**Product:** a powered prosthetic right hand with wrist and forearm, for adults who have lost a hand below the elbow.

**Who and why**
- A young prosthetics company wants first units on users in supervised clinic sessions.
- Present hands open and close but can't shape a grip. Heavy ones are left at home.

**What it must do**
- 19 driven axes: two in the wrist, five in the thumb, three in each finger.
- Finger knuckles and middle joints fold 80°. The wrist bends 40° and swings 10° each way.
- Carry 2.5 kg in hooked fingers with the arm hanging.
- Hold 1.7 N m at the wrist in bending.
- Any one finger joint goes through its full travel in 3 s.
- Report the angle of every joint to the clinic's log.

**Limits**
- Mass: 750 g with battery.
- Length: 450 mm from elbow end to fingertip, of which the hand has at most 210 mm.
- Forearm: within 130 mm across, to pass a loose sleeve.
- Surfaces against the wearer's skin: 43 °C at most (IEC 60601-1, long contact).
- The hand feels soft and grips a smooth bottle.

**Must fit**
- First user's limb in its sock: round, 70 mm across near the elbow, 63 mm at its rounded end, 135 mm long.
- A cuff above the elbow with two 20 mm straps.
- A 7.4 V pack, charged in place.

**Use**
- Indoors, dry, 15 to 30 °C.
- At least 10 minutes of holding grips per charge.

**Making**
- 20 a year. Each wearer's limb differs.
- The maker is a small orthopaedic workshop with sewing, laminating, casting, printing and bench machining. Suppliers offer forming, moulding, cutting, turning, milling, coating, electronics and catalogue parts.

---

**1. What the loads ask of each joint**
- 2.5 kg is 25 N, or 6.25 N a finger. A handle midway along a 24 mm middle bone lies 12 mm from the joint: 6.25 × 0.012 = 0.075 N m at the middle joint, and as much at the knuckle.
- The wrist needs 1.7 N m, over twenty times that. It gets a drive of its own size.

**2. Nineteen axes in 750 g: heated springs, not motors**
- Eighteen small gearmotors at about 10 g, and one of about 100 g for the wrist, come to 280 g before spools and mounts. They would hold with less power, but leave too little for battery, socket and hand.
- I use shape-memory coils that contract at 90 °C, two opposed on each axis. All 38 weigh 34 × 1.05 + 2 × 6.6 + 2 × 0.28 = 49 g, and their fan 35 g.
- The price is heat, a fan and power drawn while holding.

**3. The coils lie round the limb**
- The hand has no room for coils up to 101 mm long. The gap between socket and outer shell, 8 to 13 mm wide, has.
- It takes two rows of ten places, 14.4° apart, with a drive board on each side between them. Seventeen thin pairs fill 17 places and the wrist's thick pair the other three.
- The thumb's roll pair lies across the palm and pulls directly: 63° at 6.2 mm radius on its drum take 6.8 mm, which two short coils give.

**4. A 3:1 tackle trades length for force**
- A thin actuator is two coils of 0.5 mm wire side by side. It pulls 8.8 N at 8 × 4.4 × 2.2 / (π × 0.5³) = 197 MPa.
- Pulling directly on the knuckle's 6.2 mm lever it gives 0.055 N m, which is too little. Through the tackle, with 0.88 left after the sheaves, the tendon has 23 N: 0.14 N m at the knuckle and 0.20 N m at the middle joint.
- From bent back to a fist the middle joint's tendon runs 17 mm, so the coil runs 51 mm. It may work from 41 to 101 mm.
- A line from clip to clip lets the hot coil stretch the cold one, so the idle tendon runs back unloaded. It costs up to 2.5 N of the 8.8 N.

**5. The wrist's thick wire**
- Thin coils would give 23 × 0.0125 = 0.29 N m each. Six pairs would be needed, and three places are free.
- Wire of 1.25 mm gives 58 N at the same stress: 58 × 3 × 0.88 = 153 N, and 1.91 N m at 12.5 mm radius on its disc, before the cold coil's drag.
- The bend turns on two 684 ball bearings, the swing in two lined bushes.

**6. Thirty-two tendons through a moving wrist**
- A tendon 10 mm off the bend axis would be drawn 8 mm at 47°, half a finger's stroke. So the cross shaft is hollow, and all the digits' tendons pass a waisted throat where its axes cross.
- Two 3 mm steel bars over the fan gather them first.

**7. Four finger joints from three drives**
- A fourth pair in each finger would need four more places, and none is left. A steel rod links the end joint to the middle one as a crossed four-bar.
- The knuckle's swing tendons pass eyes on its bend axis, so bending doesn't slacken them.
- Hinge pins are 1.5 mm, in bores drilled to 1.55. A 2 × 12 pin carries each digit's swing.

**8. Keeping 90 °C off the wearer**
- Nylon combs hold the coils' ends, and 1 mm of felt covers the socket's wall under them.
- A 40 mm fan draws air in at the wrist and out at the elbow. At an estimated 10 m³/h, 60 W warm it by 60 / (1.2 × 1005 × 10 / 3600) = 18 K.
- Heating stops if one of the forearm's four 55 °C thermostats opens, the fan stalls, or a sensor on the socket's wall reaches 41 °C.
- Fingers and wrist then let go, perhaps of a hot drink. So a buzzer on the control board, under three holes in the battery cover, sounds first: at 39 °C on the wall, at 50 °C in the air, at 6.6 V from the pack, and as the fan stalls, after which heating lasts 5 s more. The other limits still cut it at once.
- A thermostat gives no sign before it opens, so a sensor chip at the elbow end of each drive board reads the air. How closely it follows the thermostats, whether the buzzer leaves time to set the load down, and whether it is heard over the fan are to be tested.

**9. Power and sensing**
- Five thin coils at 2.4 A, or one thick one, make 12 A, and just under 14 A from a full pack. The chips heat no more at once, so a 15 A fuse and 15 A plug serve.
- 23 Hall sensors read the 19 axes and the four linked end joints.
- Only the supply lead has five-way plugs, so pack voltage fits no signal socket.

**Making 20 a year**
- **Resin prints, 31 kinds:** moulds wouldn't pay, and the socket changes with each wearer. Pivot bores are drilled after curing, bearing seats reamed, and tendon ways polished.
- **Sintered PA12:** combs, roll guard and the thin coils' clips, which hold hot coils, and the wrist's two moving blocks.
- **Metal:** laser-cut 304 rods, milled and anodised 6061 wrist clips, and a 0.5 mm aluminium floor that spreads the roll coils' heat.
- **Sheaves:** turned acetal, which runs dry on steel; brass for the wrist's bend.
- **Skins:** soft silicone, 1.6 to 2.7 mm thick, cast as a palm and five digits so that each digit's core draws out.
- **Felt and boards:** the felt is shaped over a block with the form of the socket's wall and trimmed; the circuit boards are FR4.
- **Bought:** springs with crimps, bearings, pins, screws, magnets, sensors, fan, buzzer, pack, switch and plugs.

**Assembly and service**
1. Fit sensors and magnets into the bones, then pin each digit from the tip inward.
2. Fit the digits to the carpal block and thread their tendons before its lid closes.
3. Dress the socket: sheaves, felt, combs, coils, blocks and drive boards, then deck and fan.
4. Add cone and hand, reeve the tackles, and clamp each one's force wire at its clip. 1 mm there is a third of that at the tendon, which makes setting fine.
5. Close the shells, fit the boards and battery, and pull on the skins.
6. For service the battery cover lifts off after six screws, with no lead attached. Tendons are taken up with the shell open.

**Check against the brief**

The model that follows doesn't have the stronger airflow and wrist drive, a wrist cheek that runs free and the plugs of different sizes yet, which holds up its release.
- **19 axes:** met; 2 + 5 + 4 × 3.
- **Travel:** the joints allow it, with 90° at both finger joints and 47° and 12° each way at the wrist; a full fist against the stretch of the skins is to be tested.
- **2.5 kg hanging:** to be tested. Less the cold coil's drag, the knuckle holds 6.3 × 3 × 0.88 × 0.0062 = 0.10 N m against 0.075, if the handle sits in the crook and not at the fingertips.
- **1.7 N m at the wrist:** missed by the sum. With the cold coil pulling back, (58 − 16.5) × 3 × 0.88 × 0.0125 = 1.37 N m is left, and the hand's own 0.2 kg takes about 0.16 of that. Friction helps it hold, by how much is to be tested. Stronger coils or a larger disc have to be worked out, and a larger bearing beside the pulling tendon, as this one is near its static rating.
- **3 s a joint:** to be tested; 110° at an expected 45°/s is 2.4 s from cold. On the way back the hot coil must cool first; how long that takes has to be worked out.
- **Joint angles:** each of the 23 joints has its sensor, and the control board a radio for the log; accuracy to be tested.
- **Mass:** to be weighed. The budget is 584 g; with thick coils, fan and protection I expect about 660 g.
- **Size:** met; 403 of 450 mm long, hand 183 of 210 mm, 114 mm deep and 120 of 130 mm across the widest diagonal.
- **43 °C:** to be tested; heating stops at 41 °C at two points of the wall. In a 30 °C room the air reaches 30 + 18 = 48 °C, so a long grip may be cut off there. Fan and vents must move more air: at least 74 / (1.2 × 1005 × 9 / 3600) = 25 m³/h with a loaded wrist, to hold it at 39 °C, where the buzzer sounds. Which fan and vents give that has still to be worked out and tested, and the fan may be louder and heavier.
- **Soft, gripping surface:** silicone; grip to be tested.
- **Limb and straps:** met; the bore runs from 70.7 to 63.5 mm, 138.6 mm deep, and the eyes take 20 mm webbing.
- **7.4 V, charged in place:** met, by a charging socket in the cover's side.
- **10 minutes of holding:** missed in a 30 °C room, where the wall's limit may end a grip sooner, and in doubt above 41 − 18 = 23 °C until more air flows. In cooler rooms to be tested; with a loaded wrist and the fan, 2.2 Ah × 7.4 V / 76 W is 13 minutes.

**Weak spots, accepted or still open**
- The wrist moves only about 1.2 kg; more is lifted with the elbow. It gives way when the heat is off, and needs about half a minute to cool before it turns back from a full heat.
- A load square to its side rests on the wrist's swing stop.
- Under load one cheek of the wrist rubs on its disc. This stays open: the cheek must be stiffened or get a thrust washer.
- A whole fist needs eight flexors, and five heat at once, so it closes more slowly than one joint. The thumb's roll is slow, at 5°/s.
- Push wires bow, so angles lag after a reversal, by an estimated 10° at a fully bent knuckle. Whether the clinic can use such a log is still to be asked.
- The four finger plugs are alike; calibration shows a swap. The wrist's and both drives' are alike too, as are the fan's and the wall sensors', and the thermostats' and the pack thermistor's; these need plugs of different sizes before release.
- The fan is audible, and the forearm isn't sealed.

design.py (build123d, millimetres) builds the pieces and their assembly, and ends with product, the parts list, where each made piece names the folder of its shop programs. Its other words: bodies: what moves as one, the first standing still; joins: how the copies of a body hold; joints: a tree, each at 0 in the pose drawn; loops: pins that close a linkage; couples: gears, screws, belts and cables; springs: their two ends; cables: drawn only; order: each copy with the way it comes from, and how far; show: about six seconds of the product at work; stands: false if it is held, hung or bolted down; slings: cloth or cord fast to two bodies; bends: pressed aside as the other moves; yearly: how many are made in a year; spec: the ratings, loads, sizes and flows of such a product; drives: what moves each axis; tools: tool points with their payload. Part 1 of 5:

FILE: design.py
"""A 19-axis prosthetic right hand on a forearm socket, pulled by 38 shape-memory actuators.

z runs from the elbow to the fingertips, +x toward the thumb, +y to the back of the hand.
In a bone's own frame z runs along the bone and +y is its back, so that a turn about +x flexes it.
"""

import math
from collections import defaultdict
from functools import cache
from typing import NamedTuple

from build123d import *


# ---------------------------------------------------------------- pivots and fits
# Bores come out of the printer small; after curing they are drilled to size, and their mouths are broken to lead the pins in.
# Each hinge pin is glued in one piece and runs in the other, with 0.05 of play. The ways of the tendons are polished.
PIN, PIN_BORE, PIN_RUNNING = 1.5, 1.55, 1.55  # hinge pins of the digits, ISO 2338
KING_PIN, KING_BORE = (2, 12), 2.05  # one pin through both lugs and the knuckle's nose carries a digit's swing, ISO 2338
SMALL_PIN, SMALL_BORE, SMALL_RUNNING = 1.0, 1.05, 1.05  # pins of rods and sheaves, ISO 2338; their eyes in metal
WRIST_PIN, WRIST_BORE = 4.0, 4.05  # ISO 2338 h8
# Every tendon presses on the wrist's pivots, so the bend runs on two shielded ball bearings 684 and the swing in two PTFE-lined bushes ISO 3547
WRIST_BEARING, WRIST_RINGS, BUSH = (4, 9, 4), (5.6, 5.9), (4.04, 5.5, 3)  # bore, outside, length; the diameters at which inner ring and shields end
SPOT_FACE, KEEPER_BOSS = 4, 3.2  # a flat on which the drill starts, and the boss that carries one for the keeper pin
FOOT_BORE = 1.7  # round the cross pin of a palm bone's foot
STOP_PIN, STOP_BORE, STOP_SLOT, STOP_R = 3.0, 3.05, 3.4, 8  # stops of the wrist's bend, 1.4 degrees past its range
TONGUE = 2.5  # half the width of every hinge's tongue
SIDE_PLAY, RIM_PLAY = 0.25, 0.3
FORK = TONGUE + SIDE_PLAY
HEEL, HEEL_WIDTH, OVERRUN = 1.3, 6.4, 1.5  # heels on the back of each hinge meet so many degrees past its range
TENDON_SLOT, TENDON_X = 1, 0.25  # the extensor runs in a slot of the heels
CREASE = 43  # the palm side of each bone is cut back to this angle, so that a joint folds to 90
EYE_D, EYE_BORE, EYE_LENGTH, EYE_LIFT = 2.0, 0.7, 2.2, 0.55  # tendon eyes
DUCT, TENDON_D, KNOT = 1.0, 0.3, 2  # tendon ducts and grooves; the tendons; room for a knot behind the last eye
# Sunk eyes by each crease hold a flexor so close to its hinge that it takes in what the extensor pays out over the rim
FLEXOR_X, FLEXOR_EYE_BACK, GROOVE_FLOOR = 0.6, 0.95, 0.7  # an eye begins its height and so much from the hinge; the floor lies so far under the tendon
EYE_FLARE, BLOCK_FLARE, DECK_FLARE = (0.4, 45), (1.2, 50), (2, 70)  # rounded mouths: radius and angle
GUIDE_R = 0.8  # of the round bars that turn a tendon inside a digit
SMALL_SCREW, LARGE_SCREW, FAN_SCREW = (1.7, 1.4, 2.0), (2.2, 1.8, 2.5), (2.9, 2.4, 3.4)  # thread, pilot, clearance

# ---------------------------------------------------------------- angle sensors
HALL = (3, 4, 1.5)  # linear Hall sensor in TO-92S
LEG, LEG_PITCH, LEG_OUT, LEG_ROOM = 0.35, 1.27, 0.6, 1  # its legs are folded behind it, where the lead is soldered on
MAGNET_D, PUSHED_MAGNET, FIXED_MAGNET = 2, 2, 1  # diameter and the two lengths
LARGE_MAGNET = (3, 2)  # diameter and length
# A joint that turns past its sensor carries two magnets, a north face just beyond one end of its range and a south face beyond the other.
# The field then falls steadily from about +60 to -60 mT, and a count of the 12-bit converter is 0.15 degrees at most.
# A pushed magnet's field falls from 80 to 6 mT: a count is 0.3 degrees at half its bend and 0.9 at the end.
MAGNET_BORE, BORE_LENGTH, POCKET_LENGTH = 2.3, 5.9, 2.4  # a pushed magnet slides on a dry PTFE lubricant
MAGNET_PLAY = 0.1
MAGNET_Y, MAGNET_HOME = 0.3, 5.75  # with the joint bent fully back, the magnet's back lies MAGNET_HOME from the bore's end and 1 from its sensor
HUB_R, PUSH_R = 1.65, 1.8  # the push wire winds on a hub round the hinge pin
WIRE_X, WIRE_SLOT, WIRE_GRIP = 1.4, 0.7, 1.1  # plane of magnet and push wire in the phalanges
LEAD_Y, SENSOR_OUT = 1.7, 0.25  # a sensor's lead crosses the web here; the sensor lies so far outside its magnet
HEAD_WIRE_X, HEAD_BORE_END = 2.1, -7.5  # the same in palm bones and thumb base
HEAD_WIRE_ASIDE = -0.85  # there the wire is glued at the magnet's rim, in line with the way through the knuckle

# ---------------------------------------------------------------- knuckle, common to all five digits
HEAD_R, HEAD_SLOT, HEAD_PIN = 7, -6.7, 12
KNUCKLE_R, SWING_OFFSET = 6.2, 4.5
NOSE_R, NOSE_Y, LUG_Y = 2.4, 4.2, 6.4
LUG_PLAY = 0.15  # under a hard push on the fingertip the back lug lands on the knuckle's shoulder, in line with the fin, and spares the pin
PASSAGE, NOSE_PASSAGE, PASSAGE_Y = 1.3, 1.6, (-0.8, 1.7)  # half the width of the way through the knuckle, and beside its swing pin; its floor and roof there
# The tendons of the joints beyond ride on the bare steel pin, the extensors between two hubs and the flexors under a round lip
EXTENSOR_LANE, KNUCKLE_LIP, PIN_LEVER = (-0.1, 0.7), (-1.9, 1), (PIN + TENDON_D) / 2
HEAD_BAR = (-4.2, -7.8, 1)  # holds a knuckle's flexor in: y, z, radius
SWING_MAGNET = (-2.5, 3.3, 33)  # y, radius of the faces about the swing pin, and angle to each side
SWING_HALL = (-2.3, 4.15)  # y, and radius of its face
FIN_R, FIN_ANGLE = 7.7, 100  # the fin on a knuckle's back lands on a ledge of the head
HEAD_EYE = ((6.9, 0.8, -3), (7.15, 0.8, -0.9))  # holds a swing tendon on the bend axis
HEAD_EYE_LEVER = 7
SPIGOT = (4.05, 3.45, 7)  # half width, half depth and length of a palm bone's foot
SPIGOT_PLAY = 0.15
FOOT_FUNNEL = ((3, -8), (3.2, -9.5), (3.8, -11), (5.4, -13.5))  # one side of the way that leads a finger's lines into its socket
SPACER_Z, SPACER = -27, ((1.2, 3.8), 4)  # bridges between the palm bones: where, from and to in y, length
CABLE_DUCT_X, CABLE_DUCT, BORE_TOP = -0.9, 2.4, -19  # a palm bone's bore narrows to this duct beside the sensor

# ---------------------------------------------------------------- four-bar linkage of PIP and DIP
ROD_X, ROD_THICK, ROD_WIDTH, ROD_EYE = -1.15, 0.8, 1.4, 1.3
ROD_SLOT, ROD_PIN = (ROD_X - 0.55, ROD_X + 0.55), 3
CRANK, ROCKER = (2.65, 40), (2.9, -55)  # radius, and angle from the bone toward its back, at PIP and DIP
PIP_R, DIP_R, THUMB_MCP_R, THUMB_IP_R = 4.8, 4.1, 5.6, 4.5
FLEXOR_HEIGHT = {PIP_R: 3.7, DIP_R: 3.2, THUMB_MCP_R: 5, THUMB_IP_R: 3.5}  # from the axis of a straight hinge

# ---------------------------------------------------------------- bones
COVER_THICK, COVER_PLAY = 0.8, 0.1
COVERS = {"Long lattice": (14, 5.6), "Short lattice": (9, 5), "Sensor cover": (5.6, 5)}  # length, height


class Bone(NamedTuple):
    """Rows are z, half width, palm side, back. Ends are a hinge's radius and its width over the cheeks."""

    piece: str
    rows: tuple
    cover: str = ""
    cover_z: float = 0
    seat: float = 0
    near: tuple = ()
    far: tuple = ()
    eyes: tuple = ()

    @property
    def length(self):
        return self.rows[-1][0] - self.rows[0][0] if self.rows[0][0] < 0 else self.rows[-1][0]


PALM_BONE = Bone("Palm bone", ((-54, 4.8, -4.4, 4.4), (-42, 4.3, -4.2, 4.2), (-28, 4.6, -4.6, 4.6), (-14, 5.4, -5.3, 5.3), (-6, 5.7, -5.5, 5.5), (0, 4.6, -4.4, 4.4)), "Sensor cover", -15.1, 4.2, eyes=(-36, -10.5))
LITTLE_PALM_BONE = Bone("Little palm bone", ((-48, 4.8, -4.4, 4.4), (-36, 4.2, -4.1, 4.1), (-26, 4.5, -4.5, 4.5), (-14, 5.4, -5.3, 5.3), (-6, 5.7, -5.5, 5.5), (0, 4.6, -4.4, 4.4)), "Sensor cover", -15.1, 4.2, eyes=(-30, -10.5))
FIRST = Bone("First phalanx", ((1.8, 6.6, -6.2, 6.2), (6, 6.1, -5.7, 5.9), (13, 5.2, -4.7, 5.2), (22, 5, -4.3, 4.7), (28, 5.3, -4.2, 4.3), (32.5, 4.6, -3.6, 3.6)), "Long lattice", 18.5, 3.9, far=(PIP_R,), eyes=(5.2, 23.5))
LITTLE_FIRST = Bone("Little first phalanx", ((1.8, 5.7, -6.1, 6.1), (6, 5.2, -5.4, 5.5), (12, 4.6, -4.4, 4.6), (20, 4.6, -4.1, 4.1), (24.5, 4.2, -3.6, 3.6)), "Short lattice", 13.8, 3.3, far=(PIP_R,), eyes=(5.2, 16.5))
MIDDLE = Bone("Middle phalanx", ((0, 4.6, -3.5, 3.5), (5, 5, -4.2, 4.2), (12, 4.4, -3.9, 4.1), (19, 4.4, -3.7, 3.7), (24, 3.8, -2.9, 2.9)), "Short lattice", 12.3, 3.2, (PIP_R, 12), (DIP_R, 10), (8.5, 16.5))
LONG_MIDDLE = Bone("Long middle phalanx", ((0, 4.6, -3.5, 3.5), (5, 5, -4.2, 4.2), (13, 4.4, -3.9, 4.1), (22, 4.4, -3.7, 3.7), (27, 3.8, -2.9, 2.9)), "Short lattice", 13.8, 3.2, (PIP_R, 12), (DIP_R, 10), (8.5, 19.5))
LITTLE_MIDDLE = Bone("Little middle phalanx", ((0, 4.1, -3.5, 3.5), (5, 4.4, -4, 4), (10, 4.1, -3.8, 3.9), (15, 4.1, -3.7, 3.7), (20, 3.5, -2.9, 2.9)), "Short lattice", 10.2, 3.2, (PIP_R, 10), (DIP_R, 9), (8, 12.5))
END = Bone("End phalanx", ((0, 3.4, -2.7, 2.7), (4.5, 3.8, -3.2, 3.2), (9, 3, -2.1, 2.4), (14, 3.9, -3.1, 2.7), (18, 4.4, -3.6, 2.9), (22, 4.2, -3.3, 2.7)), near=(DIP_R,), eyes=(7,))
LITTLE_END = Bone("Little end phalanx", ((0, 3.2, -2.7, 2.7), (4.5, 3.6, -3.1, 3.1), (8.5, 2.9, -2.2, 2.3), (13, 3.6, -3, 2.6), (17, 3.5, -2.8, 2.5)), near=(DIP_R,), eyes=(6.8,))
THUMB_FIRST = Bone("Thumb metacarpal", ((1.8, 6.8, -6.2, 6.2), (6, 6.5, -6, 6.1), (15, 5.8, -5.2, 5.8), (26, 5.7, -4.9, 5.4), (33, 6, -4.9, 5), (38.5, 5.2, -4.2, 4.2)), "Long lattice", 24, 4.6, far=(THUMB_MCP_R,), eyes=(5.2, 28.5))
THUMB_MIDDLE = Bone("Thumb first phalanx", ((0, 5.4, -4.1, 4.1), (6, 5.9, -4.9, 4.9), (16, 5, -4.3, 4.6), (26, 5.1, -4, 4.1), (32, 4.4, -3.2, 3.2)), "Long lattice", 18, 3.9, (THUMB_MCP_R, 14), (THUMB_IP_R, 12), (9.5, 24))
THUMB_END = Bone("Thumb end phalanx", ((0, 4, -3, 3), (5, 4.7, -3.7, 3.7), (11, 3.8, -2.8, 2.9), (17, 4.9, -4, 3.1), (21, 5.4, -4.4, 3.2), (25, 5.1, -4, 3)), near=(THUMB_IP_R,), eyes=(7.8,))
TIP_DOME, TIP_HOLE = 4, 2.6
CORE_Z, DUCT_BAR = 7.5, (-1.45, 7.7)  # where a first phalanx's core narrows; y and z of the bar that keeps the flexor off the swing's sensor
# Ducts from a phalanx's core to its back and its palm side: the root, and x and z of the mouth
FIRST_DUCTS = {1: ((TENDON_X, 1.2, 4.5), (TENDON_X, 14)), -1: ((ROD_X, -0.75, 8.3), (-0.3, 14.5))}
THUMB_DUCTS = {1: ((ROD_X, 1.2, 11), (ROD_X, 18)), -1: ((ROD_X, -1.2, 11), (-0.6, 18))}
THUMB_BARS = (2.5, -0.8)  # keep the IP's tendons by the MCP's pin: y to each side, z from the pin

# ---------------------------------------------------------------- fingers
FINGER_RANGES = {"bend": (-20, 90), "swing": (-22, 22), "PIP": (-11, 90)}
DIP_RANGE = (-15, 80)  # the rod takes it from -11 to 80


class Finger(NamedTuple):
    """Knuckle from the wrist centre; fan and lean of the palm bone; swing as drawn; skin rows as for a bone."""

    knuckle: tuple
    fan: float
    lean: float
    swing: float
    bones: tuple
    skin: tuple
    wall: float


FINGERS = {
    "Index": Finger((33, 2, 88), 16, 1, 4.5, (PALM_BONE, FIRST, MIDDLE, END), ((-8, 9, -9.2, 9), (-3, 9.5, -9.7, 9.4), (6, 9.5, -9.6, 9.2), (19, 8.9, -9, 8.3), (32, 8.9, -8.3, 8.3), (44, 8.3, -8, 7.6), (56, 8, -7.3, 7.2), (70, 7.5, -7.2, 6), (80.3, 6.8, -6.4, 5.2)), 2),
    "Middle": Finger((11.5, 3, 95), 7, 0, 3, (PALM_BONE, FIRST, LONG_MIDDLE, END), ((-8, 9, -9.2, 9), (-3, 9.6, -9.7, 9.4), (6, 9.8, -9.7, 9.2), (19, 9.2, -9.1, 8.4), (32, 9.1, -8.4, 8.4), (46, 8.4, -8.1, 7.6), (59, 8.1, -7.3, 7.2), (73, 7.6, -7.2, 6), (83.3, 6.8, -6.4, 5.2)), 2),
    "Ring": Finger((-9, 1.5, 92), -2, 1.5, 5.5, (PALM_BONE, FIRST, MIDDLE, END), ((-8, 8.8, -9.2, 9), (-3, 9.1, -9.6, 9.3), (6, 9.2, -9.5, 9.1), (19, 8.7, -8.9, 8.2), (32, 8.6, -8.2, 8.2), (44, 8, -7.8, 7.5), (56, 7.7, -7.2, 7.1), (70, 7.2, -7, 5.9), (80.3, 6.6, -6.3, 5.1)), 2),
    "Little": Finger((-28, -1.5, 85), -10, 5, 12, (LITTLE_PALM_BONE, LITTLE_FIRST, LITTLE_MIDDLE, LITTLE_END), ((-8, 8.9, -8.7, 8.9), (-3, 9.1, -9, 9), (6, 8.3, -8.6, 8.4), (15, 7.4, -7.9, 7.6), (24, 7.4, -7.4, 7.4), (34, 6.9, -7.1, 6.9), (44, 6.6, -6.6, 6.5), (54, 6.1, -6.2, 5.4), (62.9, 5.5, -5.4, 4.6)), 1.6),
}
SKIN_DOME = 7
SEAM_Z, SEAM_SLANT, SEAM_LIP = -6.2, 50, 0.25  # a finger's skin meets the palm's over the knuckle at the back, and at the web in front

# ---------------------------------------------------------------- thumb
THUMB_AT, THUMB_OUT, THUMB_FORWARD = (24, -15, 32), 46, 29  # centre of the CMC joint, and the slant of its roll axis
THUMB_RANGES = {"roll": (-25, 38), "bend": (-27, 45), "swing": (-20, 35), "MCP": (-40, 65), "IP": (-10, 80)}
THUMB_POSE = {"roll": -10, "bend": -9, "swing": -17, "MCP": 18, "IP": 0}
BASE_R, BASE_END, BASE_PLAY, BASE_FLOOR = 6.5, -18.2, 0.15, -18.6
BEARING, BEARING_Z, BEARING_PLAY = (6, 10, 3), -21.5, 0.2  # ball bearing MR106, glued in a reamed seat and on a printed stub, takes the pull of the thumb's tendons
INNER_RING, OUTER_RING, STUB_BORE = 7.2, 8.6, 3.8  # the diameters at which its rings end; the way through the drum's stub
ROLL_GROOVE, KEEPER_GROOVE, SOCKET_MOUTH, SOCKET_R, SOCKET_END = -8.2, -11.2, -9.4, 8.2, -23
SOCKET_NOSE, SEAT_POINT = (5.8, 3.4, 1.4), 1.6  # radii and length of the cone that closes the socket; depth that the drill's point leaves under the bearing
KEEPER_SLOT = PIN + 0.3
ROLL_EYES = ((8, -4.2), (-2, -8.8))  # on the socket, for the lower and the upper actuator
ROLL_R, ROLL_KNOT = 6.2, 135  # radius of the roll tendons on the drum, and the angle at which they are made fast
ROLL_SENSOR = (225, 7, -15.2)  # in the socket's wall: angle, radius of its face, z
ROLL_MAGNET = (5.4, 37)  # radius of the faces, and angle to each side
THUMB_SKIN = ((24, 10, -10, 10), (31, 10.4, -10.6, 10.6), (39, 10.6, -10.6, 10.6), (54, 9.8, -9.4, 9), (70, 9.6, -8.8, 8.6), (85, 9, -8.6, 7.4), (97.5, 8, -7.6, 6.2))
THUMB_WALL = 2.2
COLLAR, COLLAR_R, COLLAR_THICK = (5.3, 6.6), 13, 2  # thumb skin and palm skin each grip the metacarpal by a collar at their seam

# ---------------------------------------------------------------- palm skin
PALM_WALL = 2.7
CUFF = ((15.2, 0), (15.2, 6), (17.5, 10.8), (22, 13.9), (34, 14.4))  # cut-out over each wrist cheek: x, z
# Rings of control points from the cuff to the finger webs. Each starts on the little finger's edge and runs over the palm, the thumb and the back.
PALM_NET = (
    ((-26, 0, 2), (-26, -8, 2), (-22, -13, 2), (-16, -14, 2), (-8, -14, 2), (-1, -14, 2), (7, -14, 2), (15, -14, 2), (22, -13, 2), (26, -7, 2),
     (26, 2, 2), (25, 9, 2), (21, 13, 2), (14, 14, 2), (6, 14, 2), (-1, 14, 2), (-8, 14, 2), (-16, 14, 2), (-22, 13, 2), (-26, 8, 2)),
    ((-26, 0, 9), (-26, -8, 9), (-23, -13, 9), (-16, -15, 9), (-8, -15, 9), (1, -15, 9), (8, -15, 10), (15, -15, 12), (21, -13, 13), (25, -8, 13),
     (25, -1, 12), (25, 7, 11), (22, 12, 9), (16, 15, 9), (8, 14, 9), (0, 14, 9), (-8, 14, 9), (-15, 14, 9), (-22, 13, 9), (-26, 7, 9)),
    ((-27, 0, 17), (-27, -8, 17), (-23, -15, 16), (-16, -17, 17), (-6, -16, 17), (2, -16, 17), (10, -18, 17), (18, -17, 17), (24, -15, 18), (28, -12, 21),
     (29, -6, 21), (28, 2, 18), (25, 9, 17), (20, 14, 16), (12, 15, 16), (3, 15, 16), (-6, 15, 17), (-15, 15, 17), (-22, 13, 17), (-27, 8, 17)),
    ((-31, 0, 25), (-30, -10, 25), (-23, -17, 25), (-14, -18, 24), (-4, -15, 25), (6, -20, 24), (16, -25, 23), (26, -25, 22), (35, -23, 21), (41, -18, 21),
     (41, -11, 24), (38, -4, 26), (33, 4, 24), (28, 12, 23), (19, 15, 23), (8, 15, 24), (-4, 15, 25), (-14, 15, 25), (-22, 14, 25), (-29, 8, 25)),
    ((-34, 0, 34), (-32, -12, 34), (-24, -20, 33), (-12, -18, 32), (0, -15, 32), (10, -25, 32), (22, -31, 32), (35, -32, 30), (45, -30, 28), (51, -23, 27),
     (53, -16, 29), (49, -9, 32), (41, -2, 33), (34, 9, 32), (26, 16, 31), (13, 15, 32), (0, 15, 33), (-12, 15, 33), (-22, 14, 34), (-30, 9, 34)),
    ((-36, 0, 43), (-34, -12, 43), (-24, -20, 42), (-11, -16, 39), (2, -14, 38), (11, -26, 42), (25, -32, 42), (39, -35, 42), (51, -34, 42), (59, -32, 42),
     (63, -22, 41), (57, -13, 41), (46, -5, 41), (39, 8, 40), (31, 16, 40), (17, 15, 41), (3, 15, 41), (-11, 15, 42), (-23, 14, 42), (-32, 10, 42)),
    ((-37, 0, 51), (-35, -12, 51), (-24, -18, 51), (-11, -14, 48), (3, -11, 45), (12, -19, 49), (24, -27, 52), (37, -33, 54), (51, -38, 56), (60, -36, 53),
     (68, -18, 50), (58, -12, 49), (46, -4, 48), (40, 10, 48), (30, 18, 49), (16, 15, 49), (2, 14, 50), (-11, 14, 50), (-24, 13, 50), (-33, 9, 51)),
    ((-38, 0, 59), (-35, -10, 59), (-26, -14, 59), (-14, -11, 57), (0, -7, 55), (12, -9, 54), (23, -16, 53), (33, -23, 57), (45, -30, 64), (52, -26, 66),
     (56, -14, 60), (49, -8, 55), (44, 4, 55), (37, 14, 57), (25, 15, 58), (11, 13, 58), (-2, 14, 58), (-14, 13, 58), (-25, 12, 59), (-34, 9, 59)),
    ((-39, -1, 67), (-37, -10, 67), (-29, -13, 67), (-17, -11, 66), (-5, -7, 65), (8, -7, 63), (20, -9, 59), (31, -11, 58), (40, -16, 59), (44, -14, 61),
     (45, -9, 62), (46, 1, 64), (42, 12, 66), (32, 14, 66), (17, 13, 66), (5, 14, 66), (-6, 14, 67), (-17, 13, 67), (-27, 12, 67), (-35, 8, 67)),
    ((-39, -1, 76), (-38, -10, 76), (-30, -13, 76), (-19, -12, 76), (-7, -10, 76), (4, -10, 75), (15, -10, 73), (26, -10, 72), (35, -11, 72), (40, -8, 73),
     (43, -1, 75), (42, 7, 77), (36, 13, 77), (25, 14, 76), (13, 14, 76), (2, 14, 76), (-8, 14, 76), (-18, 13, 76), (-28, 11, 76), (-35, 7, 76)),
    ((-40, 0, 85), (-39, -10, 86), (-32, -14, 86), (-20, -12, 86), (-8, -11, 85), (2, -10, 86), (12, -11, 86), (23, -11, 85), (34, -12, 86), (44, -9, 87),
     (46, 1, 87), (43, 12, 87), (33, 15, 86), (22, 15, 85), (11, 15, 85), (1, 15, 85), (-9, 14, 85), (-19, 13, 85), (-28, 11, 85), (-35, 8, 85)),
    ((-39, 1, 93), (-38, -8, 95), (-30, -13, 95), (-19, -11, 93), (-8, -11, 93), (1, -11, 93), (10, -11, 93), (20, -9, 92), (30, -9, 92), (38, -7, 94),
     (41, 2, 95), (37, 10, 94), (29, 12, 92), (19, 14, 92), (10, 15, 93), (1, 15, 93), (-9, 15, 93), (-19, 14, 92), (-28, 12, 92), (-35, 8, 92)),
    ((-33, 2, 99), (-31, -4, 100), (-26, -7, 100), (-18, -8, 99), (-9, -8, 99), (-2, -8, 99), (6, -8, 99), (14, -7, 98), (21, -5, 97), (26, -2, 96),
     (28, 2, 96), (26, 6, 96), (20, 9, 97), (14, 11, 99), (6, 13, 99), (-2, 13, 99), (-10, 12, 99), (-18, 11, 98), (-25, 9, 98), (-30, 7, 98)),
    ((-24, 1, 101), (-23, -1, 101), (-20, -3, 101), (-15, -3, 101), (-10, -4, 101), (-5, -4, 102), (0, -4, 102), (5, -4, 102), (9, -3, 102), (12, -1, 102),
     (13, 1, 102), (12, 4, 102), (9, 6, 103), (5, 7, 103), (0, 8, 102), (-5, 8, 102), (-10, 7, 102), (-15, 6, 101), (-20, 5, 101), (-23, 3, 101)),
    ((-14, 1, 103), (-14, 0, 103), (-13, -1, 103), (-11, -2, 103), (-10, -2, 103), (-8, -2, 103), (-6, -2, 103), (-5, -2, 103), (-3, -1, 103), (-2, 0, 103),
     (-2, 1, 103), (-2, 2, 103), (-3, 3, 103), (-5, 4, 103), (-6, 4, 103), (-8, 4, 103), (-10, 4, 103), (-11, 4, 103), (-13, 3, 103), (-14, 2, 103)),
)

# ---------------------------------------------------------------- wrist and carpal block
WRIST_Z, CHEEK_R = 220, 13
WRIST_RANGES = {"bend": (-47, 47), "swing": (-12, 12)}
CROSS = (15.5, 7.75, 6.85)  # half sizes of the cross shaft's box
SWING_STOP = ((9.6, 9.3), (12.6, 10))  # the carpal block's heel lands flat on that box 1.3 degrees past the swing's range
# The digits' 32 tendons pass the wrist's centre in one throat, so that neither of its axes pulls on them: their lever on the bend is 0.3 at most.
THROAT_SIDE = ((8.6, -7.2), (0.2, 0), (3.6, 7.2))  # one side of its outline, y and z
THROAT_FRONT = ((7.4, -7.2), (2.3, 0), (7, 7.2))  # the same in x and z
THROAT_LIP = 1.2
LEAD_WAY = (8, 3.2)  # x and diameter of the bores for the leads
BEND_PIN, SWING_PIN, SEAT_RELIEF = 14, 8, (7.8, 3)  # lengths; room behind each bearing, for its inner ring and the drill's point
DISC_X, DISC_GROOVE_R, DISC_TOP, DISC_KNOT_Z = 17.6, 12.5, 10, 6.6  # the discs are flat on top, to let the hand swing
DISC_RUN_OUT = 4  # radius by which a disc's groove runs into that flat
CHEEK_X, CHEEK_OUT = 20, 30
DISC_FACE = CHEEK_X - SIDE_PLAY
NECK_Y, NECK_BEVEL = (8, 11.2), 2
NECK = ((12.8, -7.5), (14.4, 0), (13.4, 7), (12.6, 12))  # one side of its outline: x, z
CARPAL = ((12.6, 10), (12.6, 13.5), (16, 16.5), (23, 19.5), (25, 30), (6, 36), (-24, 32), (-23, 19.5), (-16, 16.5), (-12.6, 13.5), (-12.6, 10))
CARPAL_Y = (-7, 10.5)
CARPAL_ROOM = ((10, 8), (10.4, 14.5), (14.5, 19.5), (17.5, 22), (17.5, 27.3), (-20, 27.3), (-20, 22), (-16, 19.5), (-10.4, 14.5), (-10, 8))
ROOM_Y = (-4.5, 5.8)
LID, LID_THICK, LID_WINDOW = ((11.4, 14.3), (14, 19), (14, 32), (-16, 32), (-16, 19), (-11.4, 14.3)), 1, ((-14, 12), (19.5, 27.3))
LID_SCREWS = ((-12.5, 29.8), (10.5, 29.8), (-9, 16.6), (9, 16.6))
SWING_TIE, SWING_LEVER = (23.9, 3, 21), 27  # eyes of the wrist's swing tendons, and their least lever as they come over the cheeks
WRIST_SWING_SENSOR = (7, 17, 0.5)  # radius, the magnets' angle to each side, depth of the sensor's face
WRIST_BEND_SENSOR, WRIST_BEND_SUNK, WRIST_MAGNET = (8.4, 54, 2.8), 0.5, (5, 3)  # the same, the depth of the magnets' faces, and their size
ROLL_Y, ROLL_Z, ROLL_ANCHOR_X = -8.9, (22.2, 29.8), -20.5
ROLL_CLIP, ROLL_PLAY = (6.4, 3.4, 5), 0.2
ROLL_GUARD_X, ROLL_PEGS = 1, ((-19.5, 22.2), (-19.5, 29.8))  # where the guard ends; x and z of its pegs
# The lower peg locates the guard in a round hole; the upper one clocks it in a slot, which takes up the error in their distance.
ROLL_PEG_HOLE, ROLL_PEG_SLOT, ROLL_PEG_DEPTH = 1.7, 2.3, 1.7  # width of both, length of the slot, depth of both
ROLL_THERMOSTAT_X = -10.5
# An aluminium floor under the two coils draws their heat off and spreads it, so that the resin stays at about 50 C
ROLL_FLOOR, ROLL_FLOOR_AT, ROLL_GAP = (19, 15, 0.5), (-8.5, 25.3), 1.3  # sizes; x and z of its middle; how deep the thermostat lies

# ---------------------------------------------------------------- actuators and tackle
COIL_WIRE, COIL_R, COIL_APART = 0.5, 1.1, 1.65
TWIN_TURN = 45  # each twin stands askew in its row, which keeps every coil 0.6 from the next
# A pair is level with its joint near mid-range, so with the hand open the flexors stand longer and their partners shorter.
# Every coil works inside COIL_WORKS (solid at 32; 0.6 % of shear strain and still 7 N at the short end, 4.4 % at the long one).
# A fist takes a knuckle's flexor from 83 to 51, and a PIP's, with what the knuckle adds, from 94 to 47.
COIL_LENGTHS, COIL_LEVEL, COIL_WORKS, COIL_TURNS, COIL_OHMS = (50, 60, 71, 83, 94), 64, (41, 101), 52, 3.1
ROLL_COIL_LENGTHS, ROLL_COIL_TURNS, ROLL_COIL_OHMS = (13.5, 17), 8, 0.5  # each works between 11.8 and 18.7, which is 0.9 to 3.7 %
FERRULE_D, FERRULE_LENGTH, COMB, COMB_SLOT = 1.8, 2.5, 2, 0.7
COMB_SKIRT, COMB_LEDGE, COMB_GLUE = (1.2, 5), (1, 1.5), 0.05  # thickness and height; the bond line
# A spring comes with three brass crimps: a ferrule on each end, and a sleeve at its middle, which shunts the wire and so stays cool in the clip.
SLEEVE, WRIST_SLEEVE = (0.9, 2.3), (1.6, 80)  # across the flats; its length, or on a bow its angle
CLIP, CLIP_FOOT = (3.7, 3, 7), 1.3
CLIP_EYE, CLIP_EYE_X, CLIP_EYE_DOWN = 0.6, 0.7, 1.2
HOOK, HOOK_WEB, HOOK_LIP, HOOK_GAP = SLEEVE[1], 1.3, (0.8, 0.3), 1  # under the sleeve: width, web, thickness and height of the lip, the sleeve's way
# The force wire goes through its eye and round a screw in the clip, whose head clamps it. It is drawn up there until the pair's play is gone
# in its tightest pose: 1 mm at the clamp is a third of that at the tendon.
CLAMP_SCREW, CLAMP_Z = (1.7, 1.3, 3), 2.4  # thread, pilot, length
SHEAVE_D, SHEAVE_ROOT, SHEAVE_THICK, SHEAVE_GROOVE = 3.8, 3, 1.2, 0.5  # the root is 15 times the force wire
SHEAVE_PLAY, SHEAVE_KEEPER, LINE_SLOT = 0.15, 0.15, 0.7  # beside and round a sheave: less than the line, which so can't leave its groove
FALL = 1.6  # half the distance between two falls of a line
BLOCK_EYE, BLOCK_THICK = 2.9, 3
PAIR_APART, PAIR_PITCH, PAIRS = 2.35, 14.4, 10  # half the distance within a pair; degrees between pairs; places for pairs in a row
ANCHOR_Z, IDLER_Z, SHEAVE_Z, BLOCK_Z = 9, 120.4, 124, 139
RAIL_Z, SHEAVE_X = (118.4, 126), 2  # leaves each block 23 of travel; from a finger bent back at every joint to a fist takes 17
TACKLE = 3
HOT_N, COLD_N = 8.8, 2.5  # full pull of a hot actuator (197 MPa in shear, 268 inside the turns), and drag of its cold partner
TACKLE_YIELD, FRICTION = 0.88, 0.1  # of the sheaves; of braided polyethylene on steel and polished resin
PIVOT_LOSS = 0.5  # what a pivot's friction takes off a lever while three tendons press on it

# ---------------------------------------------------------------- drive of the wrist's bend
# The same twin coils and 3:1 tackle, in wire 2.5 times as thick: 58 N x 3 x 0.88 is 153 N in the tendon, and 1.9 N m on its disc.
# A coil's turns work between 38 and 100 long (solid at 29; 0.6 to 4.5 % of shear strain), and pull fully to within 3 degrees of the short end.
WRIST_WIRE, WRIST_COIL_R, WRIST_APART, WRIST_TURNS, WRIST_OHMS = 1.25, 2.6, 3.5, 23, 0.52
WRIST_HOT_N, WRIST_COLD_N = 58, 16.5  # 197 MPa in shear, as in the other coils
WRIST_COIL_LENGTH, WRIST_COIL_RISE, WRIST_FERRULE = 80.5, 2.4, (3, 3.5)  # with the wrist straight; from a coil's axis into its turns; diameter and length
WRIST_PLACES = (3, 4, 5)  # the pair takes three places of the palm side's row
WRIST_STAND_OFF, WRIST_SLOPE = 5.2, 1.8  # the coils lie midway between felt and shell
WRIST_ANCHOR_Z, WRIST_SHEAVE_Z, WRIST_BLOCK_Z, TURNING_Z = 7, 128, 149.4, 172  # the last is the sheave that turns a tendon toward the wrist
WRIST_COMB, WRIST_COMB_ARC = (3, 8, 1.7), 41  # thickness, reach from the liner, thickness of its skirt
WRIST_LEDGE, WRIST_LEDGE_ARC = (1.4, 3.4, 2.4), 36  # what the liner's wall is thickened by under it, its reach and its height
WRIST_SHEAVE, WRIST_SHEAVE_PIN, WRIST_SHEAVE_BORE = (6.4, 5, 1.8, 1), 2, 2.05  # rim, root, thickness, groove; ISO 2338
WRIST_LINE_D, WRIST_TENDON_D, WRIST_DUCT, WRIST_KNOT = 0.5, 0.8, 1.2, 2.6  # force wire and tendon work at 300 MPa, like the thin ones; room for a knot
WRIST_FALL, TURNING_R = ((WRIST_SHEAVE[1] + d) / 2 for d in (WRIST_LINE_D, WRIST_TENDON_D))
WRIST_POCKET, WRIST_GAP = WRIST_SHEAVE[0] + 2 * SHEAVE_KEEPER, WRIST_SHEAVE[2] + 0.2
WRIST_RAIL_Z, WRIST_RAIL_ARC, WRIST_RAIL_PIN = (123.6, 132.2), 41.5, (-2.8, 3.2)  # the pins: from and to across the rail
WRIST_SHEAVE_OUT, RAIL_RIB, IDLER_MOUTH = 16.2, (4, 2), 5.4  # degrees from the idler to a fixed sheave; x and thickness; half width
WRIST_BLOCK, WRIST_BLOCK_R = (5, -6.2, 8.6), 35.4  # thickness, and its ends from the pin; how far from the forearm's axis it runs
BECKET, WRIST_KNOT_Z, BLOCK_HEAD, BLOCK_BEVEL = (-4.6, 0.8), 5.5, 4.8, 1  # z and diameter of its lower eye; z of the tendon's knot, and the width there
WRIST_CLIP, WRIST_CLIP_Z, WRIST_CLIP_CORNER = (5.6, -4.6, 3.6), (-2.1, -0.8, 0.9), 1  # width and ends; back, floor of the channel and face
SADDLE_R, BOW_CHANNEL, WRIST_CLIP_EYE = WRIST_APART - WRIST_SLEEVE[0] / 2, 2, (0.9, 2.3, 1)  # the eyes: x, y, diameter
WRIST_CLAMP, WRIST_CLAMP_Y = (2, 0.4, 3), -2.6  # thread, pitch, length
HOOD_PLAY, HOOD_WALL, HOOD_CORNER, HOOD_TOP = 0.4, 1.2, 1.6, 170.9  # each block rises through the deck into a hood, whose roof ends just under the turning sheave's pin
BUTTRESS, BUTTRESS_WEB, TURNING_BOSS = (23, 3.6), 1.6, 5.6  # radius of its toe, and thickness; the liner's web under it; round the sheave's pin
TURNING_TAIL = 4.1  # the sheave's cheeks slope down to the roof so far behind the pin
FLEXOR_EYELET, EYELET, EYELET_FLANGE, EYELET_BOSS = (DISC_X, -13, 203), (1.2, 3, 3), (4, 0.8), (7, 4.5)  # its lower face; bore, outside, length; diameter and thickness of flange and boss
EYELET_CORNER = (-7, 201)  # the cone's corner behind that eyelet is solid up to the cheek: from this y and z on
EXTENSOR_EYE, EXTENSOR_LANDS = (-16.8, 0, 203), -48  # the extensor runs freely through this eye, and meets its disc at that angle
EYE_GUSSET = (20, (202.4, 205.2))  # its width on the truss, and its two faces

# ---------------------------------------------------------------- forearm
SHELL = ((2, 50, 47), (172, 43, 40))  # z, half width, half depth
SHELL_WALL = 0.8
HOOPS, SEAM_LUGS, LUG_OUT, LUG_LENGTH = (56, 116), (8, 56, 116, 166), 2.1, 4
RIB_WIDTH, RIB_HEIGHT = 4, 1
VENT_Z, VENT, VENT_PITCH, VENTS = 10.5, (2.2, 6), 5.3, 9
SIDE_RIB = (2.4, 1.2, 10)  # where each seam runs out on the cone: width, height, length
BACK_RIB_ANGLE = 55  # two more such ribs cross the cone's joint on the back
CONE_SEAM = (23.5, 0.4)  # x, and width and depth, of the seams that run up to the window on the palm side
TRUSS_X, TRUSS_BAR, TRUSS_Z, TRUSS_Y = 22.2, 1.6, (189, 205), (0, 11, 25)  # braces each cheek: inner face, bar, chords, joints
LINER_R, LINER_TAPER, LINER_END, LINER_WALL = 36.2, 1.5, 140, 0.8  # the socket for the residual limb
LINER_CAP, HAUNCH = 1.4, 8  # its end is rounded inside into a stiff ring, which spreads the thrust of the deck's pillars round the wall
PILLAR = (14, 1.6, 5.4)  # each pillar carries the wall on up to the deck: width, thickness, and the boss for its screw
# The two under the wrist's cheeks reach out over the drive boards, to where the cone stands on the deck
CORBEL, CORBEL_THICK = ((32.3, LINER_END), (36.4, 146), (36.4, 151.6), (38.5, 151.6), (41.8, 156)), 7
FIFTH_PILLAR = (225, 8)  # has no screw, and bears the deck where the wrist's extensor presses the cone down: angle, width
STRAP_EYE, STRAP_SLOT = (56.5, 13.5, 4), (52.5, 1.8, 20.6)  # reach, half width, height; x, width and length for 20 mm webbing
STRAP_HAUNCH, STRAP_HAUNCH_ARC = ((-0.3, 1), (5.3, 1), (2, 5), (-0.3, 27)), 28  # thickens the wall behind each eye, between the combs: out from the wall, z
SHIELD_Z, SHIELD_THICK, SHIELD_EDGE = (13, 117), 1, 10  # felt between the coils and the socket; y of its edges
STAND_OFF, DRIVE_LIFT = 4.2, 0.6  # actuators above the liner; drive boards above those
DECK_Z, DECK_THICK, DECK_POST_R, DECK_RIB = 157, 2, 29.5, 2
GUIDE_TOP, GUIDE_NOTCH = 168, (9, 162.5)  # the deck's rim lifts the tendons over the fan's corners; half width and floor of its notch
RIM_TIE_ARC = 168  # on the palm side, where the cone presses on it, the rim runs on into the bosses of the cone's screws
# Two dowels over the fan gather the digits' tendons, which so meet the wrist's throat square
GUIDE_BAR, GUIDE_Y, GUIDE_Z, GUIDE_POST = (3, 50), 2.1, 183.5, ((20.6, 24.2), 5.4)  # their posts: from and to in x, half width
POST_WEB = ((GUIDE_POST[1], 170), (28, 163), (28, DECK_Z))  # half of the web from rim to rim that braces each post when one row pulls alone: y, z
FAN, FAN_THICK, FAN_HOLES = 40, 20, 32  # 40 mm axial fan, holes on a 32 mm square
FAN_Z, FAN_PLAY, FAN_FOOT = 148, 0.3, 5.6  # it stands on four feet on the socket's end and reaches through the deck
GUARD_THICK, GUARD_BAR, GUARD_RINGS = 2.5, 1, (7, 13)  # keeps fingers and slack tendons out of the fan
CONE_SCREW = (38, 163.5)  # x of the deck's boss, z
CONE_PAD = (4, 15, 176)  # the cone's pad on that boss: half width of its face, slant of its flanks, top
# z, half width, half depth, fullness
CONE = ((172, 43, 40, 2), (180, 40, 36, 2.1), (190, 36, 29, 2.4), (200, 32.3, 21.5, 2.9), (208, 30.3, 16.8, 3.3), (220, 30, 13.8, 3.6), (225, 29, 12.6, 3.6), (229, 27.4, 9.8, 3.6), (232, 25, 5.6, 3.6), (233, 23, 2.6, 3.6))
CONE_WALL, WINDOW_Z, WINDOW_X, CHEEK_BEVEL = 1.6, 185, 22.5, 3.5
SIDE_WINDOW = (6, 198, 211)  # half width, from, to
SWING_EYES = (192, 216.2)
SWING_EXIT_Z = 186

# ---------------------------------------------------------------- electrics
VOLTS, BOARD_CORNER = 7.4, 1
ROLL_VOLTS, ROLL_LEAD_OHMS, HEATERS_AT_ONCE = 1.5, 0.15, 5
WRIST_LEAD_OHMS = 0.09  # pack, fuse, switches and leads in series with a coil of the wrist's bend

MATED = 6.3  # height of a JST SH socket with its plug
DRIVE_BOARD, DRIVE_BOARD_Z, DRIVE_HOLE = (138, 16, 1), 81, (65.5, -4.6)  # sizes, height of its middle, holes from there
FET_PITCH, FET_FIRST, FETS, HEATER_PAD = 11.6, -48, 10, (5.2, 6.2)  # pads: along from each chip, across
CONTROL_BOARD, CONTROL_AT, CONTROL_HOLES = (54, 54, 1), (45, 135), (23.5, 18)  # sizes; y, z; holes
BUZZER, BUZZER_AT, BUZZER_HOLES = (12, 12, 3), (-14, 0), ((-4, 0, 4), 2)  # sizes; x and y on that board; the cover's holes over it: x and diameter
DRIVE_PADS = {"plus": (-60, 5.7), "minus": (-60, -5.7), "bus": (-55.5, 5.7), "second bus": (-55.5, -5.7), "data": (-58.2, 0), "wrist": (-42.5, -0.2), "wrist plus": (-43, 5.7)}
# keyed sockets of the control board: x, y, pins. Only the supply lead has five-way plugs, so the pack's voltage fits no signal socket.
SOCKETS = {"Index": (-15.3, 23, 6), "Middle": (-5.1, 23, 6), "Ring": (5.1, 23, 6), "Little": (15.3, 23, 6), "Thumb": (-13, 17, 7), "Wrist": (-1.5, 17, 4), "Fan": (7, 17, 3),
           "Thumb side drive": (-16, -23, 4), "Far side drive": (16, -23, 4), "Supply": (7, -23, 5), "Thermistor": (-8.8, -23, 2), "Wall": (-1.8, -23, 3)}
POWER_BOARD, POWER_AT, POWER_HOLES, POWER_REST_X = (54, 19, 1), (0, 52.5, 96.2), ((19.7, 7), (-7.7, -7)), 18.5  # sizes, middle of its underside, holes, rest
POWER_PADS = {"to switch": (-3, -5.2), "plus in": (1.8, -5.2), "plus out": (24.5, -5.2), "far minus": (24.6, 6.9), "near minus": (-24.6, -7), "roll": (24.8, 1.4), "jack": (-11, 6)}
POWER_SOCKETS = {"Control": (6.9, 6.2, 5), "Thermostats": (14.4, 6.2, 2)}
# XT30, on top of that board: between the socket's pins; width and height; from and to along the socket, its mouth and the plug; pitch and diameter of the contacts
XT30_AT, XT30, XT30_SOCKET, XT30_MOUTH, XT30_PLUG, XT30_PINS = (-24.5, 2.5), (10, 5.2), (4.1, 13.1), (7.6, 13.1), (13.1, 20.5), (5, 2)
BATTERY, BATTERY_AT = (54, 15, 70), (48.3, 15.2)  # sizes; y and z of its inner lower edge
CRADLE_PLAY, CRADLE_TOP, CRADLE_SPINE = 0.3, 53, (3.4, 85)
CRADLE_CHEEK, SHELF = 9, 1.2  # the cheeks reach past the pack's middle; its shelf also keeps the spent air off it
PAD = (30, 30, 2)  # foam under the cover, squeezed by a quarter
CUT_OUT, CUT_OUT_AT = (20, 3.7, 7.5), (0, CRADLE_TOP, 9)  # sizes, and the middle of the face on which it lies
# Switch and charging socket sit in panels that stand on the shell. The cover is notched for them, and so lifts off without a lead.
SWITCH_AT, SWITCH_HOLE, SWITCH_PANEL = (-35, 45.7, 95), (12.9, 19.2), (1.5, 23.6, 54.2)  # the panel that it snaps into: thickness, length, top
JACK_AT, JACK_THREAD, JACK_PANEL, JACK_NUT = (34, 46, 96), 8, (3, 13.6, 53), (11, 2)  # 5.5 x 2.1, M8 x 1; its nut, across and long
PANEL_WEB, PANEL_PLAY = (1, 47, 20), 0.2  # a web at each end braces a panel: thickness, top, and x of its toe
THERMOSTAT, THERMOSTAT_Z, THERMOSTAT_ANGLE = (5.4, 2.4, 13.5), 23, 32  # two over each row of coils, where the air leaves them
THERMISTOR, THERMISTOR_Z = (3.6, 0.4, 25), 27  # one on the socket's wall under each row
COVER_WALL = 1
EXHAUST, EXHAUST_Y, EXHAUST_PITCH, EXHAUSTS = (2.4, 13), 56, 4, 13  # slots in the cover's end, twice the area of the vents under it
# z from, z to, half width, height at each end
COVER_STEPS = ((2, 107, 32, 66.5, 65), (100, 174, 30, 56.5, 55))
COVER_SCREWS = ((34.5, 40, 20), (34.5, 35.5, 77), (32.5, 31, 158))  # x, y of the boss's top, z
POWER_SLOT, LEAD_SLOT = (25.5, 6.6), (20, 167)  # x and top of the slots at the elbow; width and z of the one by the wrist


# ================================================================ features
CUT = Mode.SUBTRACT
UP = (Align.CENTER, Align.CENTER, Align.MIN)


def both(half):
    return -half, half


def about(middle, size):
    return middle - size / 2, middle + size / 2


def polar(radius, angle):
    """y and z of a pin that lies at that angle from a bone's axis toward its back."""
    return radius * math.sin(math.radians(angle)), radius * math.cos(math.radians(angle))


def point(place, *xyz):
    return (place * Pos(*xyz)).position


def block(x, y, z, mode=Mode.ADD):
    """A box between two values on each axis."""
    with Locations(tuple((a + b) / 2 for a, b in (x, y, z))):
        Box(*(abs(b - a) for a, b in (x, y, z)), mode=mode)


def cylinder(start, end, d):
    way = Vector(end) - Vector(start)
    return Solid.make_cylinder(d / 2, way.length, Plane(start, z_dir=way))


def pegs(lines, d, mode=Mode.ADD):
    """Cylinders, or holes, each between two points."""
    add([cylinder(start, end, d) for start, end in lines], mode=mode)


def peg(start, end, d, mode=Mode.ADD):
    pegs([(start, end)], d, mode)


def axle(x, z, d, mode=Mode.ADD, y=0):
    """A cylinder, or a hole, along x."""
    peg((x[0], y, z), (x[1], y, z), d, mode)


def prism(plane, corners, span, mode=Mode.ADD, radius=0):
    """A polygon on a plane, extruded between two values along the plane's normal."""
    with BuildSketch(plane.offset(span[0]), mode=Mode.PRIVATE) as outline:
        with BuildLine():
            Polyline(*corners, close=True)
        make_face()
        if radius:
            fillet(outline.vertices(), radius)
    extrude(outline.sketch, span[1] - span[0], dir=plane.z_dir, mode=mode)


SIDE = Plane.YZ  # y, z; extruded along x
FRONT = Plane.XZ  # x, z; extruded along -y


def front(y):
    return -y[1], -y[0]


def rounded(x, y, z, radius, axis):
    """A box with its edges along one axis rounded."""
    solid = Solid.make_box(*(abs(b - a) for a, b in (x, y, z)), Plane(tuple(min(s) for s in (x, y, z))))
    return solid.fillet(radius, solid.edges().filter_by(axis))


def rounded_block(x, y, z, radius, axis, mode=Mode.ADD):
    add(rounded(x, y, z, radius, axis), mode=mode)


def row_at(rows, z):
    """The sizes at z, on curves through the rows that never overshoot them."""
    k = max(i for i in range(len(rows) - 1) if i == 0 or rows[i][0] <= z)
    step = rows[k + 1][0] - rows[k][0]
    t, sizes = (z - rows[k][0]) / step, []
    for column in range(1, len(rows[0])):
        rates = [(b[column] - a[column]) / (b[0] - a[0]) for a, b in zip(rows, rows[1:])]
        slopes = [rates[0], *(2 * p * q / (p + q) if p * q > 0 else 0 for p, q in zip(rates, rates[1:])), rates[-1]]
        a, b = rows[k][column], rows[k + 1][column]
        sizes.append(a + (b - a) * t * t * (3 - 2 * t) + step * t * (1 - t) * (slopes[k] * (1 - t) - slopes[k + 1] * t))
    return sizes


def ring(points):
    return Wire([Edge.make_spline(list(points), periodic=True, parameters=list(range(len(points) + 1)))])


def oval(place, half, low, high, fullness, count=16):
    """A closed section: an ellipse at a fullness of 2, squarer above."""
    points = []
    for k in range(count):
        c, s = math.cos(turn := 2 * math.pi * (k + 0.5) / count + math.pi / 2), math.sin(turn)
        reach = (abs(c) ** fullness + abs(s) ** fullness) ** (-1 / fullness)
        points.append((place * Pos(half * c * reach, (low + high) / 2 + (high - low) / 2 * s * reach, 0)).position)
    return ring(points)


def limb(rows, fullness=2.6, dome=0, wall=0, past=0, step=4, place=lambda z: Pos(0, 0, z)):
    """A smooth body through rows. A dome closes its far end; with a wall it is the room inside, open by past at the near end."""
    start, stop = rows[0][0] - past, rows[-1][0] - dome
    count = max(round((stop - start) / step), 4)
    stations = [(start + (stop - start) * k / count, 1) for k in range(count + 1)]
    if dome:
        stations += [(stop + (dome - wall) * math.sin(a), math.cos(a)) for a in map(math.radians, (24, 44, 60, 72, 81))]
    sections = []
    for z, size in stations:
        half, low, high = row_at(rows, z)
        middle, depth = (low + high) / 2, ((high - low) / 2 - wall) * size
        sections.append(oval(place(z), (half - wall) * size, middle - depth, middle + depth, 2 + (fullness - 2) * size))
    return Solid.make_loft(sections)


def eye_at(rows, z, x=0, y=0):
    """The middle of a tendon eye on a bone's side (x = 1 or -1), back (y = 1) or palm side (y = -1)."""
    half, low, high = row_at(rows, z)
    return Vector(x * (half + EYE_LIFT), y * ((high if y > 0 else -low) + EYE_LIFT), z)


def eye_ends(rows, z, x=0, y=0):
    return [eye_at(rows, z + way * EYE_LENGTH / 2, x, y) for way in (-1, 1)]


BACK, PALM = (0, 1), (0, -1)
BACK_AND_PALM, BOTH_SIDES = (BACK, PALM), ((1, 0), (-1, 0))


def eyes(bone, faces, count=None):
    lines = [eye_ends(bone.rows, z, *face) for face in faces for z in bone.eyes[:count]]
    add([cylinder(*line, EYE_D) - cylinder(*line, EYE_BORE) for line in lines])


@cache
def flare(d, radius, angle):
    """What rounds the mouth of a hole that opens upward at z = 0."""
    deep, rest = polar(radius, angle)
    with BuildPart(mode=Mode.PRIVATE) as mouth:
        with BuildSketch(Plane.XZ):
            with BuildLine():
                lip = RadiusArc((d / 2, -deep), (d / 2 + radius - rest, 0), radius)
                Polyline(lip @ 1, (0, 0), (0, -deep), lip @ 0)
            make_face()
        revolve(axis=Axis.Z)
    return mouth.part


def groove(start, end):
    """An open way in a bone's palm side, for a flexor that runs between those points."""
    along = Vector(end) - Vector(start)
    with Locations(Plane(start, x_dir=Vector(0, 1, 0).cross(along), z_dir=along)):
        block(both(DUCT / 2), (-4, GROOVE_FLOOR), (0, along.length), CUT)


def flexor_eye(z, radius, way):
    """Where a flexor runs through its eye in a bone that goes that way from a hinge at z; the end by the hinge comes first."""
    height = FLEXOR_HEIGHT[radius]
    return [Vector(FLEXOR_X, -height, z + way * (height + FLEXOR_EYE_BACK + along)) for along in (0, EYE_LENGTH)]


def sunk_eye(z, radius, way):
    line = flexor_eye(z, radius, way)
    near, far = (end + (0, (EYE_BORE - TENDON_D) / 2, 0) for end in line)
    groove(line[0], line[0] - (0, 0, 2 * way))
    peg(near, far, EYE_D)
    peg(near, far + (0, 0, way), EYE_BORE, CUT)
    add(Plane(near, z_dir=near - far) * flare(EYE_BORE, *EYE_FLARE), mode=CUT)


def ducts(lines, d=DUCT - 0.1):
    """Slanted holes from a root in a bone's core out through a mouth."""
    pegs([(root, Vector(mouth) + (Vector(mouth) - Vector(root)) * 0.12) for root, mouth in lines], d, CUT)


def crease(z, way):
    """Cuts back the palm side of a bone that runs that way from a hinge at z."""
    reach = 9
    prism(SIDE, [(0, z), (-reach, z + way * reach / math.tan(math.radians(CREASE))), (-reach, z - way), (0, z - way)], both(9), CUT)


def slotted(corners, half, x):
    """A piece of that side outline, with a slot for the extensor."""
    with BuildPart(mode=Mode.PRIVATE) as piece:
        prism(SIDE, corners, both(half))
        block(about(x, TENDON_SLOT), both(12), (min(z for _, z in corners) - 1, max(z for _, z in corners) + 1), CUT)
    return piece.part


def heel(z, radius, way, limit):
    """A hood over the back of a hinge. Its face meets that of the next bone's just past the limit."""
    face, top, tail = 90 - (OVERRUN - limit) / 2, radius + HEEL, radius + 2.2
    corners = [polar(radius - 1, face), polar(top, face), polar(top, face - 14), (radius - 1.4, tail), (2, tail)]
    add(slotted([(y, z + way * along) for y, along in corners], HEEL_WIDTH / 2, TENDON_X))


def tongue_end(z, radius, way, limit):
    """A disc that runs in the next bone's fork, with a slot for rod and leads, a groove for the push wire and a step for the flexor."""
    heel(z, radius, way, limit)
    crease(z, way)
    pegs([((x, 0, z), (x * 4, 0, z)) for x in both(TONGUE)], 2 * (radius + RIM_PLAY), CUT)
    axle(both(TONGUE), z, 2 * radius)
    axle(ROD_SLOT, z, 2 * (radius + RIM_PLAY + 0.2), CUT)
    axle(about(WIRE_X, WIRE_SLOT), z, 2 * (radius + RIM_PLAY - 0.1), CUT)
    axle(about(WIRE_X, WIRE_SLOT), z, 2 * HUB_R)
    with BuildSketch(SIDE.offset(FLEXOR_X - DUCT / 2), mode=Mode.PRIVATE) as step:
        with Locations((0, z)):
            Circle(radius + RIM_PLAY - 0.1)
            Circle(FLEXOR_HEIGHT[radius] - TENDON_D / 2, mode=CUT)
            Rectangle(2 * radius, 3 * radius, align=(Align.MIN, Align.CENTER), mode=CUT)
    extrude(step.sketch, DUCT, dir=SIDE.z_dir, mode=CUT)
    sunk_eye(z, radius, way)
    axle(both(9), z, PIN_RUNNING, CUT)


def fork_end(z, radius, width, way, limit):
    """Two rounded cheeks that carry a hinge pin."""
    heel(z, radius, way, limit)
    crease(z, way)
    barrel = Solid.make_cylinder(radius, width, Plane((-width / 2, 0, z), z_dir=(1, 0, 0)))
    add(barrel.fillet(min(radius / 2, width / 2 - FORK - 0.2), barrel.edges().filter_by(GeomType.CIRCLE)))
    axle(both(FORK), z, 2 * (radius + RIM_PLAY), CUT)
    sunk_eye(z, radius, way)
    axle(both(9), z, PIN_BORE, CUT)


def wire_anchor(radius):
    """The push wire of the joint before is glued into this hole."""
    peg((WIRE_X, PUSH_R, radius - 0.8), (WIRE_X, PUSH_R, radius + WIRE_GRIP), 0.6, CUT)


def bore_end(bone):
    return bone.length - bone.far[0] - RIM_PLAY - 0.7


def aimed(place, at, toward, x_dir=None):
    return place * Plane(at, x_dir=x_dir, z_dir=toward).location


def sensor_pocket(place, ahead=0, aside=0):
    """Room for a Hall sensor with its folded legs and solder joints. It goes in from ahead of its face, or from the side opposite the legs."""
    x, y, z = HALL[0] / 2 + 0.1, HALL[1] / 2 + 0.15, HALL[2] + ahead
    with Locations(place):
        block((-x, x + aside), both(y), (0, z), CUT)
        block((-x - LEG_OUT - (0.2 if aside else 0), x + aside), both(LEG_PITCH + 0.4), (-LEG_ROOM, 1 if aside else z), CUT)


def magnet_seat(place, d, length, ahead):
    with Locations(place):
        peg((0, 0, 0), (0, 0, length + ahead), d + MAGNET_PLAY, CUT)


def bend_hall(end, x):
    return Pos(x + SENSOR_OUT, MAGNET_Y, end - BORE_LENGTH - POCKET_LENGTH)


def sensor_way(end, x):
    """A bore for the pushed magnet, and behind it the Hall sensor's pocket, open toward +x and, by the legs, to the bone's core."""
    peg((x, MAGNET_Y, end - BORE_LENGTH - 0.5), (x, MAGNET_Y, end), MAGNET_BORE, CUT)
    sensor_pocket(bend_hall(end, x), POCKET_LENGTH - HALL[2], 6)


def cover_seats(bone, sides):
    length, height = (s + 2 * COVER_PLAY for s in COVERS[bone.cover])
    add([rounded((side * bone.seat, side * 9), both(height / 2), about(bone.cover_z, length), 1.1, Axis.X) for side in sides], mode=CUT)


def bend_sensor_room(bone):
    """The inside of a phalanx: sensor and magnet on one side of a web, leads on the other, a lattice over each."""
    length, height = COVERS[bone.cover]
    sensor_way(bore_end(bone), WIRE_X)
    block(about(WIRE_X, WIRE_SLOT), (-0.2, PUSH_R + 0.4), (bore_end(bone) - 1, bore_end(bone) + 2), CUT)
    block((-9, ROD_X), both(height / 2 - 0.7), about(bone.cover_z, length - 1.4), CUT)
    if bone.seat > 3.5:
        block((3.1, 9), both(height / 2 - 0.7), about(bone.cover_z, length - 1.4), CUT)
    cover_seats(bone, (1, -1))


def head_eye(side):
    return [(side * x, y, z) for x, y, z in HEAD_EYE]
